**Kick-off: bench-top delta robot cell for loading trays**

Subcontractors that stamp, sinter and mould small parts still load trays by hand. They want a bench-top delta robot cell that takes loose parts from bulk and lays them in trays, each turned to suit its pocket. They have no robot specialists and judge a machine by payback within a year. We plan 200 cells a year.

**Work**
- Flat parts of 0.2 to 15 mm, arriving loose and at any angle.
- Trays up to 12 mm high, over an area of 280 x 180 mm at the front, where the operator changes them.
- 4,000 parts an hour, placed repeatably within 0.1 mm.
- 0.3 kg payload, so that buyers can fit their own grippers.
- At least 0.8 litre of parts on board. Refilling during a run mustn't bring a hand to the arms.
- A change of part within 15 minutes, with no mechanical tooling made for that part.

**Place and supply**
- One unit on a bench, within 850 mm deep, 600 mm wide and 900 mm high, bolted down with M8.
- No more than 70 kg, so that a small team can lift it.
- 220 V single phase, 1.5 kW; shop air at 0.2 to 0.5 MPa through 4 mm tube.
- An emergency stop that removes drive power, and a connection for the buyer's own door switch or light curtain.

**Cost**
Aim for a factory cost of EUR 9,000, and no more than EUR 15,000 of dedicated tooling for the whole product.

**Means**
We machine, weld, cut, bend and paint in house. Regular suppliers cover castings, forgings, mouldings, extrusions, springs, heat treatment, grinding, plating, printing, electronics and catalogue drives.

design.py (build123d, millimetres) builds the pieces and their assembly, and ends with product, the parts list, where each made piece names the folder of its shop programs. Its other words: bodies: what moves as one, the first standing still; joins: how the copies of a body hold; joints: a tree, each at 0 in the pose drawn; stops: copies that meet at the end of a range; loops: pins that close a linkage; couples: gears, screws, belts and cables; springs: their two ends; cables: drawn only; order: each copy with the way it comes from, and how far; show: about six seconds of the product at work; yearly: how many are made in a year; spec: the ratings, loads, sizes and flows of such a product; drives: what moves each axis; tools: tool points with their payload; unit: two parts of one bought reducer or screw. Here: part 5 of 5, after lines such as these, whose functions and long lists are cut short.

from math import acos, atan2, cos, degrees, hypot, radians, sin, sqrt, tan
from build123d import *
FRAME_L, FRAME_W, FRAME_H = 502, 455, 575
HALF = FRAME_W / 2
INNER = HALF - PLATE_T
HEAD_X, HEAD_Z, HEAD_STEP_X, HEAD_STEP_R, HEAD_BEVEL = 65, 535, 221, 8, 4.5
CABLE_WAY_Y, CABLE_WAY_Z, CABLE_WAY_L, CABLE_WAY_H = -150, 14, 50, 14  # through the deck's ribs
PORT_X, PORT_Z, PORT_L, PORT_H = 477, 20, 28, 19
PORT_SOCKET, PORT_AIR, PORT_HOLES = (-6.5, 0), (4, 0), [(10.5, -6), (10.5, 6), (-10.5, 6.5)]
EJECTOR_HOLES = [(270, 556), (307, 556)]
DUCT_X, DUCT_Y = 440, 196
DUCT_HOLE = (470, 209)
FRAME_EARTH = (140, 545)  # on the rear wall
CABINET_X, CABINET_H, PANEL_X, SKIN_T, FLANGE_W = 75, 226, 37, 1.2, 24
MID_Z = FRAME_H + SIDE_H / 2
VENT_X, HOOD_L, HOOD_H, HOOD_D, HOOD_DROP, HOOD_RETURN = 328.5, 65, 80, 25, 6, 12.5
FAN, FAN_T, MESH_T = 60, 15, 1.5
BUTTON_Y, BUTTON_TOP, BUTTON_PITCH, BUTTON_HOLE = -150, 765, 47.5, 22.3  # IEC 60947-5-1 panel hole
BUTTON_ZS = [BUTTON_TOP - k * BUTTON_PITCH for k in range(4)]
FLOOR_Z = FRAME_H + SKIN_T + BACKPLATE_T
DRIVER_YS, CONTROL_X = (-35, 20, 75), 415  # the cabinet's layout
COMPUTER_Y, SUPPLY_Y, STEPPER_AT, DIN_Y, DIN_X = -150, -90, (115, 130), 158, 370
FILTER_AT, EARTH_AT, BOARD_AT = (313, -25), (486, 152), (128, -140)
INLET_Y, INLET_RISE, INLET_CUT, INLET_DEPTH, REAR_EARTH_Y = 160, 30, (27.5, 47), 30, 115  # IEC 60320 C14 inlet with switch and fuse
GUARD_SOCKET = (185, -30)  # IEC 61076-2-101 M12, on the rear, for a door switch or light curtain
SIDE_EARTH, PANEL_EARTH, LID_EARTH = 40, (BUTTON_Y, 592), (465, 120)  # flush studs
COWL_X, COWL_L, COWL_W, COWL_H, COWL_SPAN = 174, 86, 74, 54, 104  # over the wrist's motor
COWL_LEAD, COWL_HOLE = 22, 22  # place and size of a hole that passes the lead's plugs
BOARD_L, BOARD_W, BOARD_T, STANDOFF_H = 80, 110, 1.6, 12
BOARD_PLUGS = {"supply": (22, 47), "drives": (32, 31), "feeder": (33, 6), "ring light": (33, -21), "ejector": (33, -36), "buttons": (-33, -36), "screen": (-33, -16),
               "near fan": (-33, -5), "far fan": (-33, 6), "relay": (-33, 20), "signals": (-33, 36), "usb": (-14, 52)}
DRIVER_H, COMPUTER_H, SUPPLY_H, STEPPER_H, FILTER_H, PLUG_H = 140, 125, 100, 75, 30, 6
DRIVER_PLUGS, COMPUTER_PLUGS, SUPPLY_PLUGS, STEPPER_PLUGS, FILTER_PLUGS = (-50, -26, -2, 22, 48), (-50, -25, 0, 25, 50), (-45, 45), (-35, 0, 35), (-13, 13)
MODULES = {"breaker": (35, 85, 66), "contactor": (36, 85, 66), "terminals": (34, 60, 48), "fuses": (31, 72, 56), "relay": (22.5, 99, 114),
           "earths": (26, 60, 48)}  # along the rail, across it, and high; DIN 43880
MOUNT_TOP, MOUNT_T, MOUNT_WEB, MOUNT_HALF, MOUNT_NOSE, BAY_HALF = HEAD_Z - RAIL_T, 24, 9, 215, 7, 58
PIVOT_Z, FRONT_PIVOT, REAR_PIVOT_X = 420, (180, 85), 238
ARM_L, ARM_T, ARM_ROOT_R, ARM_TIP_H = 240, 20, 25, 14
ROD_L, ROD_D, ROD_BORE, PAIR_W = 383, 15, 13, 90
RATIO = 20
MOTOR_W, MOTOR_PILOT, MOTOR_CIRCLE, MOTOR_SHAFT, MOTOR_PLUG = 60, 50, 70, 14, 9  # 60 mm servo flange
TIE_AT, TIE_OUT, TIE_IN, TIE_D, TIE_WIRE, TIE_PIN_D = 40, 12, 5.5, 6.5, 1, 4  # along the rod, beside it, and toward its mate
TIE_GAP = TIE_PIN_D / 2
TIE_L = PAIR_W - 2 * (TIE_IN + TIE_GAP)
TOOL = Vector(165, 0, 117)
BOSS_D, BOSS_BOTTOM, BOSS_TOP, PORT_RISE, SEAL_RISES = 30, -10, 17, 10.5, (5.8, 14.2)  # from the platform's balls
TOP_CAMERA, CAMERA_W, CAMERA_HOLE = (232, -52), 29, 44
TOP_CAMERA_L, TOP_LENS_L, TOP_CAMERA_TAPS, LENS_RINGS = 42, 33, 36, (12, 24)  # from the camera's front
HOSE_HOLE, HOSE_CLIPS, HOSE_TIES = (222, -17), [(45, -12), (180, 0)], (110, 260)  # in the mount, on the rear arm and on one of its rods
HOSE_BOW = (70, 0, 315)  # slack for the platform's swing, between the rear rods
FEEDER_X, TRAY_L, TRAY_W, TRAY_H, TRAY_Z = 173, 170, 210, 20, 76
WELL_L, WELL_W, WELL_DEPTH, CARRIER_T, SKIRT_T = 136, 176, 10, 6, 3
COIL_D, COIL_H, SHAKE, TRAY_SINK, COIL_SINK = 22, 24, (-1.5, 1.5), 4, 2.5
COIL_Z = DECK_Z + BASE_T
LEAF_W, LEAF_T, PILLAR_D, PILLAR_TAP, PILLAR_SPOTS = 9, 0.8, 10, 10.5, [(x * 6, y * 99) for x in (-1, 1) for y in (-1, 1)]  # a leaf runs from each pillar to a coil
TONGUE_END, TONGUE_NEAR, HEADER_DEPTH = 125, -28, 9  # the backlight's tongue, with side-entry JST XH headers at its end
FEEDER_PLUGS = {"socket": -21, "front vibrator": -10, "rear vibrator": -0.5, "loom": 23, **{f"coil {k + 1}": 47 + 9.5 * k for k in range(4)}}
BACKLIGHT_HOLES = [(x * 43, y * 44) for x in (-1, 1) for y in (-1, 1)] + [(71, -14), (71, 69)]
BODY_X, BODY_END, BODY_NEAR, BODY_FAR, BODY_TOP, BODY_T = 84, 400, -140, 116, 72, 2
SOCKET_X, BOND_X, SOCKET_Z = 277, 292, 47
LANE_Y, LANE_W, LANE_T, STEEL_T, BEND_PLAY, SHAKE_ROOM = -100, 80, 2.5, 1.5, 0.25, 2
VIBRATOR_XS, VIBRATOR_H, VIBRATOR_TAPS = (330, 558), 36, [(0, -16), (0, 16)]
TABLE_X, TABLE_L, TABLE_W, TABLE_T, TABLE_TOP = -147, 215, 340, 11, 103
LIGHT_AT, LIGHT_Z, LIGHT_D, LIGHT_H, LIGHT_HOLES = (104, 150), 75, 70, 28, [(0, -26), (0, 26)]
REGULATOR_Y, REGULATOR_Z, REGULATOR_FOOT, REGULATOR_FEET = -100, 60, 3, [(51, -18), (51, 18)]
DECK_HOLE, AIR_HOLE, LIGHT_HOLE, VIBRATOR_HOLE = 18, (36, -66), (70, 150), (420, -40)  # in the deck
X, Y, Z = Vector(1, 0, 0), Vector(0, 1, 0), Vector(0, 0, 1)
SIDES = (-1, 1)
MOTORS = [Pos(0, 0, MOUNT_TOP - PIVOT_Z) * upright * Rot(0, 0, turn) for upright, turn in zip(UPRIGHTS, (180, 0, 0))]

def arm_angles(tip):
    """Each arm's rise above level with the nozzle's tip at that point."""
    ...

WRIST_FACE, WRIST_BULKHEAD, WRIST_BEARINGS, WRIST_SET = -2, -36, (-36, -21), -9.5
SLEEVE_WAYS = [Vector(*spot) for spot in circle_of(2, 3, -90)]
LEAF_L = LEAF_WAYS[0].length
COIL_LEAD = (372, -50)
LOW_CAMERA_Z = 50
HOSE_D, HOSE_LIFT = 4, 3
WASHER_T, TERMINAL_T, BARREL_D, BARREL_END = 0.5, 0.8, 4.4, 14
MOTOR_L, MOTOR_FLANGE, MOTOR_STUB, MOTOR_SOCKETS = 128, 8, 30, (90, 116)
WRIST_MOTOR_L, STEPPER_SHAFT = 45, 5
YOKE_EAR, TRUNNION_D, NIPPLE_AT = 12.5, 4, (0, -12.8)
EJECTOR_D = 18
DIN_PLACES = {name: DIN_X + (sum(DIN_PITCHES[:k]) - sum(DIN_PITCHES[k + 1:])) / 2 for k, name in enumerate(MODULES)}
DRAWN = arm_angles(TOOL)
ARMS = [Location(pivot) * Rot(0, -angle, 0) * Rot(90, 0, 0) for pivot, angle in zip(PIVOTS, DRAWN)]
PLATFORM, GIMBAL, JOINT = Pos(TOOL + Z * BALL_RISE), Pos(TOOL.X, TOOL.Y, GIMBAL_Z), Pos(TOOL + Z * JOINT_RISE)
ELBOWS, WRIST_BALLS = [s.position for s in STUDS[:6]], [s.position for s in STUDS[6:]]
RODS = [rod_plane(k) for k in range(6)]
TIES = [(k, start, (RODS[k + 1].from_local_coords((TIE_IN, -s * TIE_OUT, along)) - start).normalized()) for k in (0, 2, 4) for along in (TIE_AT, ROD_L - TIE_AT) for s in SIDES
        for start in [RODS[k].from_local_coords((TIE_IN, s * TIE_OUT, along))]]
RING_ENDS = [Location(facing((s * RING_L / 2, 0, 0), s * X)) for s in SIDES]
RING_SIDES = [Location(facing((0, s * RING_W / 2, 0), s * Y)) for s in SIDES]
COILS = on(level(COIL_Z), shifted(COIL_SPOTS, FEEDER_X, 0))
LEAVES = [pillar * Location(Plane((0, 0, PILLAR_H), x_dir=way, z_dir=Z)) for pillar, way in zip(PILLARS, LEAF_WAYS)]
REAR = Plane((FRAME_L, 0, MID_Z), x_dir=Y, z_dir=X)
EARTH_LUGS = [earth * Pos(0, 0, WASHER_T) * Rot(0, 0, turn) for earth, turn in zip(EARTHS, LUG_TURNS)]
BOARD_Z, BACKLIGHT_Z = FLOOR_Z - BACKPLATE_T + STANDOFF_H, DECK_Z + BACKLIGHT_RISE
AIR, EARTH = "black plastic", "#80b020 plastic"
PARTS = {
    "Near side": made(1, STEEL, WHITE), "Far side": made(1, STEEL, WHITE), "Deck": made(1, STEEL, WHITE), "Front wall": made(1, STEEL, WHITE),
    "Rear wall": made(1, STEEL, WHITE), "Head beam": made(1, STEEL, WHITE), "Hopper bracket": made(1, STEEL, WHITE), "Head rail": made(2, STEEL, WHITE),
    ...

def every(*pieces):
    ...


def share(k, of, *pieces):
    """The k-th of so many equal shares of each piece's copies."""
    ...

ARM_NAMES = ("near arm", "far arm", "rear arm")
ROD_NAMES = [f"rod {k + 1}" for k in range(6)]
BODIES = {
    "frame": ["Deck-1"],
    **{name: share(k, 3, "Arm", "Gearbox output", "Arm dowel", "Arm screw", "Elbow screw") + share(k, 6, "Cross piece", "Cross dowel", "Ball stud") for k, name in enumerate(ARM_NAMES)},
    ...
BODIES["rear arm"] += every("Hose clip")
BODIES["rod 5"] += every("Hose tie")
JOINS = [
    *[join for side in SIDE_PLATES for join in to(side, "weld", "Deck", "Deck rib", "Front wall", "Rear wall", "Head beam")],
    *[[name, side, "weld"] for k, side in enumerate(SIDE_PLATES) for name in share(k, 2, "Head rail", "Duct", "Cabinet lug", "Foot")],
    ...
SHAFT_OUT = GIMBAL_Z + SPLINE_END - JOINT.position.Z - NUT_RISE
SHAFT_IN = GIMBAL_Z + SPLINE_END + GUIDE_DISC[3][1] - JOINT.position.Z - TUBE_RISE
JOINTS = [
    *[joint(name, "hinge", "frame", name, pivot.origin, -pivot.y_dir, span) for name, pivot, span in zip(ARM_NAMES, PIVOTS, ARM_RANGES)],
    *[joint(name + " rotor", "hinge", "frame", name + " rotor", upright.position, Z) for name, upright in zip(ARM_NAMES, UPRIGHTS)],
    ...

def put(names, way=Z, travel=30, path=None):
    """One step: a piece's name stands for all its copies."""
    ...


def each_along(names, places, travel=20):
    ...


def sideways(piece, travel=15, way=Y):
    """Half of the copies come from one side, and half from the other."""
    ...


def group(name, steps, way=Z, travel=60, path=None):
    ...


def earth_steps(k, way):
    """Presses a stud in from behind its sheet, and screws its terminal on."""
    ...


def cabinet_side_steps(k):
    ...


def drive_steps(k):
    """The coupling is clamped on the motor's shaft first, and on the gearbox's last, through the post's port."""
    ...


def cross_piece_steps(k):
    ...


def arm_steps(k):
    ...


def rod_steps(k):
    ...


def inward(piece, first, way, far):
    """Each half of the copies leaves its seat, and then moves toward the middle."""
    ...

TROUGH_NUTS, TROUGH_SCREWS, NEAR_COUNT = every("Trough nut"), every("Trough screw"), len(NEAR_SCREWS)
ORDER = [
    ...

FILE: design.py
    put("Feeder carrier"), put("Mover screw"), put("Feeder plate"), put("Plate screw"),
    *group("lower camera", [put("Light stand"), put("Lower camera", -Z), put(share(1, 2, "Camera screw"), X), put(["Ring light", "Ring light face"]), put("Light screw", -Z, 15)]),
    put("Stand screw", Z, 80),
    *group("shelf", [put("Vibrator shelf"), *group("rear vibrator", [put("Rear vibrator"), put(share(1, 2, "Vibrator foot"), -Z)]), put("Rear foot screw", -Z)], X),
    put("Shelf screw", X, 15), *group("trough carrier", [put("Trough carrier"), put("Spout nut", -Z, 8)], path=[[0, 0, 5], [330, 0, 0]]),
    put("Carrier washer"), put("Carrier screw"), put("Spout"), put("Spout screw"),
    put("Mount", -Z, 60), put(["Mount dowel", "Diamond pin"], -Z, 70), put("Mount screw", -Z, 70),
    *[step for k in range(3) for step in drive_steps(k)], *[step for k in range(3) for step in arm_steps(k)], put("Hose clip", -Y, 15),
    *group("top camera", [put("Camera bracket"), put("Top camera", -X), put(share(0, 2, "Camera screw"), X)], Z, 70), put("Bracket screw"),
    *group("shaft", [
        put("Wrist housing"),
        *group("spline", [put(["Spline shaft", "Spline nut"]), put("Nut housing", Z, 180), put("Guide disc", -Z), put("Disc screw", -Z), put("Shaft tube", -Z, 210),
                          put("Ferrule", -Z), put("Yoke ring", -Z),
                          *group("wrist spindle", [put("Wrist spindle"), put(["Wrist bearing-1", "Wrist bearing ring-1"], Z, 40)], Z, 30), put("Spline pin", Y)], -Z, 70),
        put(["Wrist bearing-2", "Wrist bearing ring-2"], Z, 40), put("Circlip"), put(["Wrist motor", "Wrist rotor"]), put("Wrist set screw", -Y), put("Wrist motor screw", -Z, 45), put("Wrist sleeve", -Z, 280),
        *[put(name, way, 12) for name, way in zip(every("Sleeve screw"), SLEEVE_WAYS)],
        *group("gimbal ring", [put("Gimbal ring"), *each_along(share(0, 2, "Gimbal bush"), RING_ENDS)]), *each_along(share(0, 2, "Pivot screw"), RING_ENDS),
        *[step for k, s in enumerate(SIDES) for step in group(f"gimbal block {k + 1}", [put(f"Gimbal block-{k + 1}"), put(f"Gimbal bush-{k + 3}", Y * s)], Y * s, 20)],
        *each_along(share(1, 2, "Pivot screw"), RING_SIDES)], Z, 380),
    put("Block screw"),
    *group("platform", [
        put("Platform"), *[step for k in (3, 4, 5) for step in cross_piece_steps(k)], put("Vacuum barb", X, 10),
        put(["Tool bearing-2", "Tool bearing ring-2"], -Z), put(["Outer spacer", "Inner spacer"], -Z), put(["Tool bearing-1", "Tool bearing ring-1"], -Z),
        put("Keeper washer", -Z), put("Keeper screw", -Z),
        *group("spindle", [put("Spindle"), put("Upper seal"), put("Lower seal", -Z)]), put("Spindle nut", -Z), put("Holder seal", -Z), put("Nozzle holder", -Z), put("Nozzle", -Z),
        *group("universal joint", [put(["Yoke", "Joint cross"]), put("Grease nipple")], Z, 20), put("Yoke pin-2", Y, 40)], -Z, 18),
    put("Yoke pin-1", X, 40),
    *rod_steps(4), *rod_steps(5),
    *group("box hopper", [put("Box end"), put("Box nut", -X, 8), *group("box shell", [put("Box shell"), put("Chute nut", Y, 8)], -Y), put("Chute", -Y), put("Chute screw", -Y),
                          put("Box cheek", Y, 140), put("Box floor", Y, 100), put("Box back", Y)], path=[[-70, 0, 0], [0, -150, 0]]), put("Box screw", X, 12),
    *group("flared hopper", [put("Flare front"), put("Flare near", -Y), put("Flare far", Y), put("Flare rear", X), *sideways("Flare ear")], X, 190), put("Flare screw", X, 15),
    *[step for k in range(4) for step in rod_steps(k)],
    *[put(name, RODS[k].z_dir * -SIDES[n // 2 % 2], 150) for n, (name, (k, _, _)) in enumerate(zip(every("Tie spring"), TIES))],
    put("Table dowel"), put("Table"), put("Table washer", -Z), put("Table screw", -Z, 35), *sideways("Fence"), *sideways("Fence screw"),
    *group("cabinet", [
        put("Backplate"), put(["Board standoff", "Unit nut"], -Z), *earth_steps(1, Z), put("Control board"), put("Board screw"), put("Rail"), put("Rail screw"),
        put(["Servo driver", "Computer", "Power supply", "Wrist driver", "Mains filter"]), put("Unit screw", Z, 150),
        put(["Breaker", "Contactor", "Terminal block", "Fuse block", "Safety relay", "Earth block"]), *cabinet_side_steps(0), *cabinet_side_steps(1),
        *group("cabinet rear", [put("Cabinet rear"), put("Inlet nut", -X, 8), *earth_steps(0, -X), put("Mains inlet", X, 40), put("Inlet screw", X),
                                put("Guard socket", X), put("Socket nut-2", -X)], X),
        put("Rear screw", X),
        *group("front panel", [put("Front panel"), *inward("Panel nut", X * -8, Y, 40), put("Screen stud", -X), *earth_steps(5, X), put("Touch screen", X, 50), put("Screen nut", X),
                               put(["Stop switch", "Mushroom"], -X, 50), *[put([f"Button-{k + 1}", cap], -X, 50) for k, cap in enumerate(("Yellow cap", "Red cap", "Green cap"))],
                               put("Button nut", X, 40)], -X),
        *inward("Panel screw", X * 15, Y, 22)], Z, 100),
    put("Lug screw"), put("Wrist cowl", Z, 240), put("Cowl screw", Z, 240), put("Cowl grommet", Z, 10), *group("lid", [put("Lid"), *earth_steps(6, -Z)]), put("Lid screw"),
    *group("trough", [put("Trough"), put(TROUGH_NUTS[:NEAR_COUNT], -Y, 8), put(TROUGH_NUTS[NEAR_COUNT:], Y, 8), put("Knob nut", -X, 8), put("Knob", X)], X, 290),
    put(TROUGH_SCREWS[:NEAR_COUNT], -Y, 15), put(TROUGH_SCREWS[NEAR_COUNT:], Y, 15),
    *group("gate", [put("Gate"), *sideways("Gate clamp nut", 8, -Y), *group("gate tab", [put("Gate tab"), put("Gate stop nut", -Z, 8)], -X), put("Gate stop screw")],
           path=[[0, 0, 9], [-25, 0, 0], [0, -170, 0]]), *sideways("Gate clamp screw"),
]


PICK_Z, LOOK_Z, PLACE_Z, PASS_Z = TRAY_Z + TRAY_H - WELL_DEPTH + 1, LIGHT_Z + LIGHT_H + 9, TABLE_TOP + 2, TABLE_TOP + 22
CLEAR_RISE = 14  # lifts a part above the plate's rim or a tray; beyond it, lifts and drops overlap the long moves, as the second round shows
ROUTE = [  # the nozzle's tip, its turn, and the seconds that it takes to get there
    (236, -66, PASS_Z, 0, 0.3), (236, -66, PICK_Z, 0, 0.25), (236, -66, PASS_Z, 0, 0.25), (150, 80, PASS_Z, 0, 0.4),
    (*LIGHT_AT, LOOK_Z, 0, 0.3), (*LIGHT_AT, LOOK_Z, 120, 0.3), (-40, 80, PASS_Z, 120, 0.6), (-40, 80, PLACE_Z, 120, 0.2), (-40, 80, PASS_Z, 120, 0.2),
    (140, 50, PASS_Z, 0, 0.6), (140, 50, PICK_Z, 0, 0.25), (140, 50, PICK_Z + CLEAR_RISE, 0, 0.15), (116, 37, PASS_Z, 0, 0.15),
    (-96, -77, PASS_Z, -90, 0.65), (-120, -90, PLACE_Z + CLEAR_RISE, -90, 0.15), (-120, -90, PLACE_Z, -90, 0.15),
    (-120, -90, PLACE_Z + CLEAR_RISE, -90, 0.15), (-96, -82, PASS_Z, -90, 0.15), (*TOOL, 0, 0.75)]


def straight_moves(start, goal):
    """The arms' angles every 50 mm of a straight move."""
    count = 1 + int((Vector(goal[:3]) - Vector(start[:3])).length // 50)
    for k in range(1, count + 1):
        *tip, turn = (a + (b - a) * k / count for a, b in zip(start[:4], goal))
        move = {name: round(angle - drawn, 2) for name, angle, drawn in zip(ARM_NAMES, arm_angles(tip), DRAWN)}
        yield {"move": {**move, "turn": round(turn, 1)}, "seconds": round(goal[4] / count, 2), "steady": count > 1}


SHOW = [{"move": {"shake": stroke}, "seconds": 0.08} for stroke in (-1, 1, -1, 1, 0)]
SHOW += [move for start, goal in zip([(*TOOL, 0)] + ROUTE, ROUTE) for move in straight_moves(start, goal)]


def runs(d, corners, body="frame"):
    """Points along straight runs; each corner is rounded at 3.5 d."""
    corners, points = [Vector(c) for c in corners], []
    ways = [(b - a).normalized() for a, b in zip(corners, corners[1:])]
    cuts = [0] + [3.5 * d * tan(radians(u.get_angle(v) / 2)) for u, v in zip(ways, ways[1:])] + [0]
    for k, way in enumerate(ways):
        start, end = corners[k] + way * cuts[k], corners[k + 1] - way * cuts[k + 1]
        points += [[body, [round(v, 1) for v in p], [round(v, 3) for v in way]] for p in ([start, end] if (end - start).dot(way) > 1 else [(start + end) / 2])]
    return points


def cable(d, corners, finish="black rubber"):
    return {"d": d, "finish": finish, "through": runs(d, corners)}


def over(a, b, z):
    """From one upright plug to another, by way of that height."""
    return [a, (a[0], a[1], z), (b[0], b[1], z), b]


def plug(y, height, x):
    return (CONTROL_X + x, y, FLOOR_Z + height + PLUG_H)


def terminal(name, side, shift=0):
    _, length, height = MODULES[name]
    return (DIN_PLACES[name] + shift, DIN_Y + side * (length / 2 - 6), FLOOR_Z + height - 16)


def header(name):
    return (BOARD_AT[0] + BOARD_PLUGS[name][0], BOARD_AT[1] + BOARD_PLUGS[name][1], BOARD_Z + BOARD_T + 3)


def feeder_plug(name, beyond=0):
    return (FEEDER_X + TONGUE_END - HEADER_DEPTH / 2 + beyond, FEEDER_PLUGS[name], BACKLIGHT_Z + BOARD_T + 3)

def barrel(k, beyond=0):
    return tuple((EARTH_LUGS[k] * Pos(BARREL_END + beyond, 0, BARREL_D / 2)).position)


def bond(k, corners, side, shift):
    """The earth wire from a stud, by way of those corners, to a clamp of its own on the earth block."""
    way = terminal("earths", side, shift)
    return cable(3, [barrel(k), barrel(k, 12), *corners, (*way[:2], corners[-1][2]), way], EARTH)


def coil_lead(k):
    """Runs under the backlight, and turns back into its header below the hatch."""
    coil, name = COILS[k].position, f"coil {k + 1}"
    turn, z = feeder_plug(name, 22), COIL_Z + 2.5 + 3 * (k // 2)
    lane = BACKLIGHT_HOLES[1][1] + 10 * (k - 1.5)  # two on each side of the standoffs
    return cable(3, [(coil.X, coil.Y - SIDES[k % 2] * COIL_D / 2, z), (coil.X, lane, z), (turn[0], lane, z), turn, feeder_plug(name)])


def under_deck(shift, *xs):
    """Through the windows of the deck's ribs, so far beside their middle."""
    return [(x, CABLE_WAY_Y + shift, CABLE_WAY_Z) for x in xs]


def inlet_pin(rise):
    return (FRAME_L - INLET_DEPTH, INLET_Y, MID_Z + INLET_RISE + rise)


def down_duct(start, x, top, low):
    """From an upright plug through the backplate and down the near duct to the height low."""
    slot, duct = 4 - DUCT_Y, 1 - DUCT_HOLE[1]
    return [start, (*start[:2], top), (x, slot, top), (x, slot, FRAME_H - 8), (x, duct, HEAD_Z + 5), (x, duct, low)]


def motor_lead(k, socket, out, end, z):
    a, b = (MOTORS[k] * Pos(MOTOR_W / 2 + MOTOR_PLUG + reach, 0, MOTOR_SOCKETS[socket]) for reach in (0, out))
    return [a.position, *over(tuple(b.position), end, z)]


DRIVER = [[plug(y, DRIVER_H, x) for x in DRIVER_PLUGS] for y in DRIVER_YS]  # motor, encoder, bus, stop circuit, mains
COMPUTER = [plug(COMPUTER_Y, COMPUTER_H, x) for x in COMPUTER_PLUGS]  # 24 V, screen and board, top camera, bus, lower camera
SUPPLY_OUT, SUPPLY_IN = (plug(SUPPLY_Y, SUPPLY_H, x) for x in SUPPLY_PLUGS)
WRIST_DRIVER = [(STEPPER_AT[0], STEPPER_AT[1] + y, FLOOR_Z + STEPPER_H + PLUG_H) for y in STEPPER_PLUGS]  # motor, 24 V, bus
FILTER_OUT, FILTER_IN = ((FILTER_AT[0], FILTER_AT[1] + y, FLOOR_Z + FILTER_H + PLUG_H) for y in FILTER_PLUGS)
EJECTOR_X, EJECTOR_Z, EJECTOR_Y = EJECTOR_HOLES[1][0], EJECTOR_HOLES[1][1], EJECTOR_D - INNER
BUTTON_BACK = PANEL_X + 30
USB, GUARD = Vector(header("usb")) + Z * 3, REAR.from_local_coords((*GUARD_SOCKET, -12))
REAR_ARM = Plane(ARMS[2])
HOSE_ROUND_ELBOW = [*(((*clip, ARM_T / 2 + HOSE_LIFT), (1, 0)) for clip in HOSE_CLIPS), ((ARM_L, 15, 16), (1, 0)), ((ARM_L + 15, 0, 20), (0, -1))]  # outside, so that it slackens as the elbow opens

# Rails
#   220 V, 6.8 A: inlet with switch and 8 A fuse - breaker C10 - filter; from there to the power supply, and through the contactor and terminal block to three servo drivers.
#   24 V, 10 A: power supply - fuse block, and control board (6.3 A fuse; 0.5 A to each outside socket). Fuse 1, 3.15 A: computer (1.5 A). Fuse 2, 1 A: the safety relay itself.
#   Each of the relay's four contacts (6 A) has a fuse and a rail of its own, so that no one short or weld keeps the arms driven:
#     contact 1, fuse 3 of 4 A, 2.6 A: contactor's coil, wrist driver (1.5 A) and the servo drivers' brake supply;
#     contacts 2 and 3, fuses 4 and 5 of 1 A: channels A and B of the drivers' safe torque off; a driver that loses either also drops its brake;
#     contact 4, a 4 A fuse on the control board, 3.4 A: from the board's plug "drives" and back to it, for voice coils, vibrators and backlight.
#   5 V: the control board's regulator feeds its processor; the cameras take theirs by USB.
# Loads and inputs
#   Arm motors (2.8 A, 8.4 A peak) and brakes (24 V 0.3 A): servo drivers 1 to 3, by a 6 mm cable; their encoders by a 5 mm cable.
#   Wrist motor and encoder: wrist driver. The computer commands all four drivers by one bus cable, and caps the arms' combined output at 900 W.
#   Stop button and guard socket, in series: both channels to the safety relay, which cuts all five drives and the vibrators, and drops the brakes.
#   The relay closes again only when the yellow button is pressed and let go, in series with the contactor's mirror contact. The board only reads it.
#   Control board: start and halt buttons, fans, screen, valve and vacuum switch, ring light, signal socket, and by one loom the backlight and,
#   from a full bridge on a timer's pin, each voice coil.
#   One switch pulses both vibrators, which are of one type, so that they lift the trough in step.
#   Earth: the inlet's wire has a clamp of its own on the earth block. From there one wire goes to each stud (cabinet's rear, backplate, frame, both sides, front panel, lid),
#   and one to the terminal block, for the supply, the drivers and their motors. The studs' seats are masked from the paint.
CABLES = [
    cable(6, [inlet_pin(-12), (400, *inlet_pin(-12)[1:]), (*terminal("breaker", 1)[:2], inlet_pin(-12)[2]), terminal("breaker", 1)]),
    cable(3, [inlet_pin(0), (455, *inlet_pin(0)[1:]), (*terminal("earths", 1, 5)[:2], inlet_pin(0)[2]), terminal("earths", 1, 5)], EARTH),
    bond(0, [(478, 100, 660)], -1, 5), bond(1, [(*barrel(1, 12)[:2], 645)], -1, 10), bond(2, [(486, 192, FRAME_EARTH[1]), (486, 192, 640)], 1, 10),
    bond(3, [(110, -195, 783)], -1, -10), bond(4, [(110, 195, 783)], 1, -10), bond(5, [(62, -200, 600), (62, -200, 789), (110, -175, 789)], -1, -5), bond(6, [(425, LID_EARTH[1], barrel(6)[2]), (425, LID_EARTH[1], 770)], -1, 0),
    cable(3, over(terminal("earths", 1, -5), terminal("terminals", 1, 13), 698), EARTH),
    cable(5, over(terminal("breaker", -1), FILTER_IN, 690)), cable(5, over(FILTER_OUT, terminal("contactor", -1, -8), 770)),
    cable(5, over((FILTER_OUT[0] + 4, FILTER_OUT[1] - 5, FILTER_OUT[2]), SUPPLY_IN, 745)), cable(5, over(terminal("contactor", 1, -8), terminal("terminals", 1), 685)),
    *[cable(5, over(terminal("terminals", -1, shift), driver[4], z)) for driver, shift, z in zip(DRIVER, (12, 6, 0), (770, 760, 750))],
    *[cable(6, motor_lead(k, 0, 42, DRIVER[n][0], 752)) for k, n in ((0, 0), (2, 1), (1, 2))],
    *[cable(5, motor_lead(k, 1, 20, DRIVER[n][1], 762)) for k, n in ((0, 0), (2, 1), (1, 2))],
    *[cable(4, over(a, b, 746)) for a, b in zip([COMPUTER[3]] + [(x, y + 2.5, z) for _, _, (x, y, z), *_ in DRIVER], [(x, y - 2.5, z) for _, _, (x, y, z), *_ in DRIVER] + [WRIST_DRIVER[2]])],
    cable(5, over((SUPPLY_OUT[0] + 5, *SUPPLY_OUT[1:]), terminal("fuses", -1, 6), 780)), cable(4, over(terminal("fuses", 1, -12), COMPUTER[0], 785)),
    cable(4, over(terminal("fuses", 1, -4), terminal("relay", 1, -7), 682)),
    cable(4, over(terminal("relay", 1, 7), WRIST_DRIVER[1], 724)), cable(4, over(header("drives"), terminal("relay", -1, 8), 775)),
    *[cable(4, over((a[0] + 3, *a[1:]), (b[0] - 3, *b[1:]), 741)) for a, b in zip([terminal("relay", -1, -11), DRIVER[2][3], DRIVER[1][3]], (driver[3] for driver in reversed(DRIVER)))],
    cable(5, over((SUPPLY_OUT[0] - 5, *SUPPLY_OUT[1:]), header("supply"), 712)),
    cable(4, over((COMPUTER[1][0] - 3, *COMPUTER[1][1:]), tuple(USB + Y * 38), 738) + [USB]),
    {"d": 4, "finish": "black rubber", "through": [["wrist", list(GIMBAL.position + Z * (WRIST_FACE + WRIST_MOTOR_L + 5)), list(Z)],
                                                    *runs(4, over((COWL_X + COWL_LEAD, 0, FLOOR_Z + COWL_H - 6), WRIST_DRIVER[0], 690))]},
    cable(4, over((*TOP_CAMERA, MOUNT_TOP - MOUNT_T + TOP_CAMERA_L), COMPUTER[2], 774)),
    cable(4, down_duct(COMPUTER[4], 488, 730, 8) + under_deck(-2, 400, 110) + [(LIGHT_HOLE[0] - 2, 80, 8), (LIGHT_HOLE[0] - 2, LIGHT_AT[1] - 4, 8), (LIGHT_HOLE[0] - 2, LIGHT_AT[1] - 4, LOW_CAMERA_Z),
                                                                               (LIGHT_AT[0] - CAMERA_W / 2, LIGHT_AT[1] - 4, LOW_CAMERA_Z)]),
    cable(3, down_duct(header("ring light"), 482, 742, 14) + under_deck(4, 400, 120) + [(LIGHT_HOLE[0] + 4, LIGHT_AT[1] + 3, 14), (LIGHT_HOLE[0] + 4, LIGHT_AT[1] + 3, LIGHT_Z)]),
    cable(6, down_duct(header("feeder"), 475, 754, 8) + under_deck(11, 420, 335) + [(335, -10, 8), feeder_plug("loom", 42), feeder_plug("loom")]),
    cable(3, down_duct(header("signals"), 468, 748, 10) + [(448, -190, 10), (448, -168, 14), (PORT_X + PORT_SOCKET[0], -168, PORT_Z), (PORT_X + PORT_SOCKET[0], 10.5 - HALF, PORT_Z)]),
    *map(coil_lead, range(4)),
    cable(3, [feeder_plug("front vibrator"), feeder_plug("front vibrator", 20), (*COIL_LEAD, 45), (*COIL_LEAD, 96), (COIL_LEAD[0], LANE_Y + 10, 96), (VIBRATOR_XS[0] + 24, LANE_Y + 10, 96)]),
    cable(3, [feeder_plug("rear vibrator"), feeder_plug("rear vibrator", 30), (345, -8, 18), *under_deck(18, 345, 395), (*VIBRATOR_HOLE, 17), (*VIBRATOR_HOLE, 95), (480, LANE_Y + 10, 95),
              (VIBRATOR_XS[1] - 24, LANE_Y + 10, 95)]),
    cable(3, [feeder_plug("socket"), feeder_plug("socket", 18), (*feeder_plug("socket", 18)[:1], -60, SOCKET_Z), (SOCKET_X, -100, SOCKET_Z), (SOCKET_X, BODY_NEAR + 12, SOCKET_Z)]),
    cable(3, over(header("ejector"), (EJECTOR_X - 2, -185, EJECTOR_Z), 668) + [(EJECTOR_X - 2, EJECTOR_Y, EJECTOR_Z)]),
    cable(4, [(BUTTON_BACK, BUTTON_Y, BUTTON_TOP), (95, BUTTON_Y, BUTTON_TOP), *over((120, -120, 786), terminal("relay", -1, -6), 786)[1:]]),
    *[cable(3, [(BUTTON_BACK, BUTTON_Y, z), (header("buttons")[0], BUTTON_Y + shift, z), (header("buttons")[0], header("buttons")[1] + shift, header("buttons")[2])])
      for z, shift in zip(BUTTON_ZS[2:], (2, -2))],
    cable(3, [(BUTTON_BACK, BUTTON_Y, BUTTON_ZS[1]), (105, BUTTON_Y, BUTTON_ZS[1]), *over((135, -135, 771), terminal("relay", -1), 771)[1:]]),
    cable(4, [GUARD, GUARD - X * 30, *over((460, GUARD_SOCKET[0], 712), terminal("relay", 1, 2), 712)[1:]]),
    cable(4, over(terminal("relay", 1, -3), terminal("contactor", 1, 8), 705)), cable(3, over(header("relay"), terminal("relay", -1, 4), 792)),
    cable(3, [(PANEL_X + 28, -95, 640), (header("screen")[0], -95, 640), (*header("screen")[:2], 640), header("screen")]),
    cable(4, [(PANEL_X + 28, -80, 740), (110, -80, 740), *over((200, -110, 768), (COMPUTER[1][0] + 3, *COMPUTER[1][1:]), 768)[1:]]),
    *[cable(3, over(header(name), (VENT_X - 20, s * (HALF - 30), MID_Z + FAN / 2), 732)[:2] + [(VENT_X - 40, s * (HALF - 9), 732), (VENT_X - 15, s * (HALF - 9), 732), (VENT_X - 15, s * (HALF - 9), MID_Z + FAN / 2)])
      for name, s in zip(("near fan", "far fan"), SIDES)],
    cable(4, [(PORT_X + PORT_AIR[0], 10.5 - HALF, PORT_Z), (PORT_X + PORT_AIR[0], -158, PORT_Z), *under_deck(-8, 400, 100), (AIR_HOLE[0] - 1, AIR_HOLE[1] - 4, 14), (AIR_HOLE[0] - 1, AIR_HOLE[1] - 4, REGULATOR_Z),
              (65, AIR_HOLE[1] + 2, REGULATOR_Z), (65, REGULATOR_Y + 18, REGULATOR_Z)], AIR),
    cable(4, [(76, REGULATOR_Y + 18, REGULATOR_Z), (76, -50, REGULATOR_Z), (AIR_HOLE[0], AIR_HOLE[1] + 4, REGULATOR_Z + 6), (AIR_HOLE[0], AIR_HOLE[1] + 4, 8), *under_deck(-15, 80, 390), (455, -208, 8),
              (455, -208, EJECTOR_Z), (EJECTOR_X + 10, -212, EJECTOR_Z)], AIR),
    {"d": 4, "finish": "black rubber", "through": [
        *runs(HOSE_D, [(293, EJECTOR_Y, EJECTOR_Z), (293, HOSE_HOLE[1], EJECTOR_Z), (*HOSE_HOLE, EJECTOR_Z), (*HOSE_HOLE, PIVOT_Z + 25)]),
        *[["rear arm", list(REAR_ARM.from_local_coords(point)), list(REAR_ARM.x_dir * way[0] + REAR_ARM.y_dir * way[1])] for point, way in HOSE_ROUND_ELBOW],
        ["rod 5", list(RODS[4].from_local_coords((14, 23, TIE_AT))), list(RODS[4].z_dir)],
        *runs(HOSE_D, [RODS[4].from_local_coords((ROD_D / 2 + HOSE_LIFT, 0, z)) for z in HOSE_TIES], "rod 5"),
        ["rod 5", list(RODS[4].from_local_coords(HOSE_BOW)), list(RODS[4].z_dir)],
        ["platform", list(PLATFORM.position + Vector(BOSS_D / 2 + 8, 0, PORT_RISE)), list(-X)]]},
]

product = {
    "name": "Bench-top delta robot cell for loading trays",
    "yearly": 200,
    "pieces": {name: {**({} if "bought" in part else {"folder": name.lower().replace(" ", "_")}), **{key: part[key] for key in part if key != "count"}} for name, part in PARTS.items()},
    "bodies": BODIES,
    "joins": JOINS,
    "joints": JOINTS,
    "loops": [*[{"type": "ball", "between": [name, "platform"], "at": list(ball)} for name, ball in zip(ROD_NAMES, WRIST_BALLS) if name != "rod 5"],
              *[{"between": ["cross", "nozzle"], "at": list(JOINT.position + X * s * (YOKE_EAR + 1.5)), "axis": list(X)} for s in SIDES]],
    "couples": [{"follows": name + " rotor", "drive": name, "ratio": RATIO, "between": share(k, 3, "Gearbox input", "Gearbox output"), "unit": True} for k, name in enumerate(ARM_NAMES)],
    "stops": [{"joint": "shaft", "at": SHAFT_OUT, "between": ["Guide disc-1", "Spline nut-1"]}, {"joint": "shaft", "at": SHAFT_IN, "between": ["Guide disc-1", "Ferrule-1"]},
              *[{"joint": "shake", "at": end, "between": ["Coil mover-1", "Voice coil-1"]} for end in SHAKE]],
    "springs": [*[{"copy": name, "from": [ROD_NAMES[k], list(start + way * TIE_GAP)], "to": [ROD_NAMES[k + 1], list(start + way * (TIE_GAP + TIE_L))]}
                  for name, (k, start, way) in zip(every("Tie spring"), TIES)],
                *[{"copy": name, "from": ["frame", list((place * Pos(0, 0, LEAF_T / 2)).position)], "to": ["feeder", list((place * Pos(LEAF_L, 0, LEAF_T / 2)).position)]}
                  for name, place in zip(every("Feeder leaf"), LEAVES)]],
    "drives": [*[{"joint": name, "by": share(k, 3, "Servo", "Servo rotor"), "rated": 23, "peak": 45, "speed": 900, "brake": True} for k, name in enumerate(ARM_NAMES)],
               {"joint": "turn", "by": ["Wrist motor-1", "Wrist rotor-1"], "rated": 0.15, "peak": 0.2, "speed": 1800},
               {"joint": "shake", "by": ["Voice coil-1", "Coil mover-1"], "rated": 16, "peak": 32, "speed": 300}],  # the sum of all four coils
    # The robot's rating, for a gripper in the spindle's M5 thread. The fine nozzle drawn draws 0.14 N, for parts up to 2 g.
    "tools": [{"on": "Spindle-1", "at": list(TOOL), "payload_kg": 0.3}],
    "cables": CABLES,
    "order": ORDER,
    "show": SHOW,
    "spec": {"size": [738, 505, 805], "grams": 60000, "volts": 220, "watts": 1500,
             "flows": [{"of": "air", "bar": -0.8, "in": list(TOOL + Z), "out": list(PLATFORM.position + Vector(BOSS_D / 2 + 7, 0, PORT_RISE)), "bore": 1}]},
}
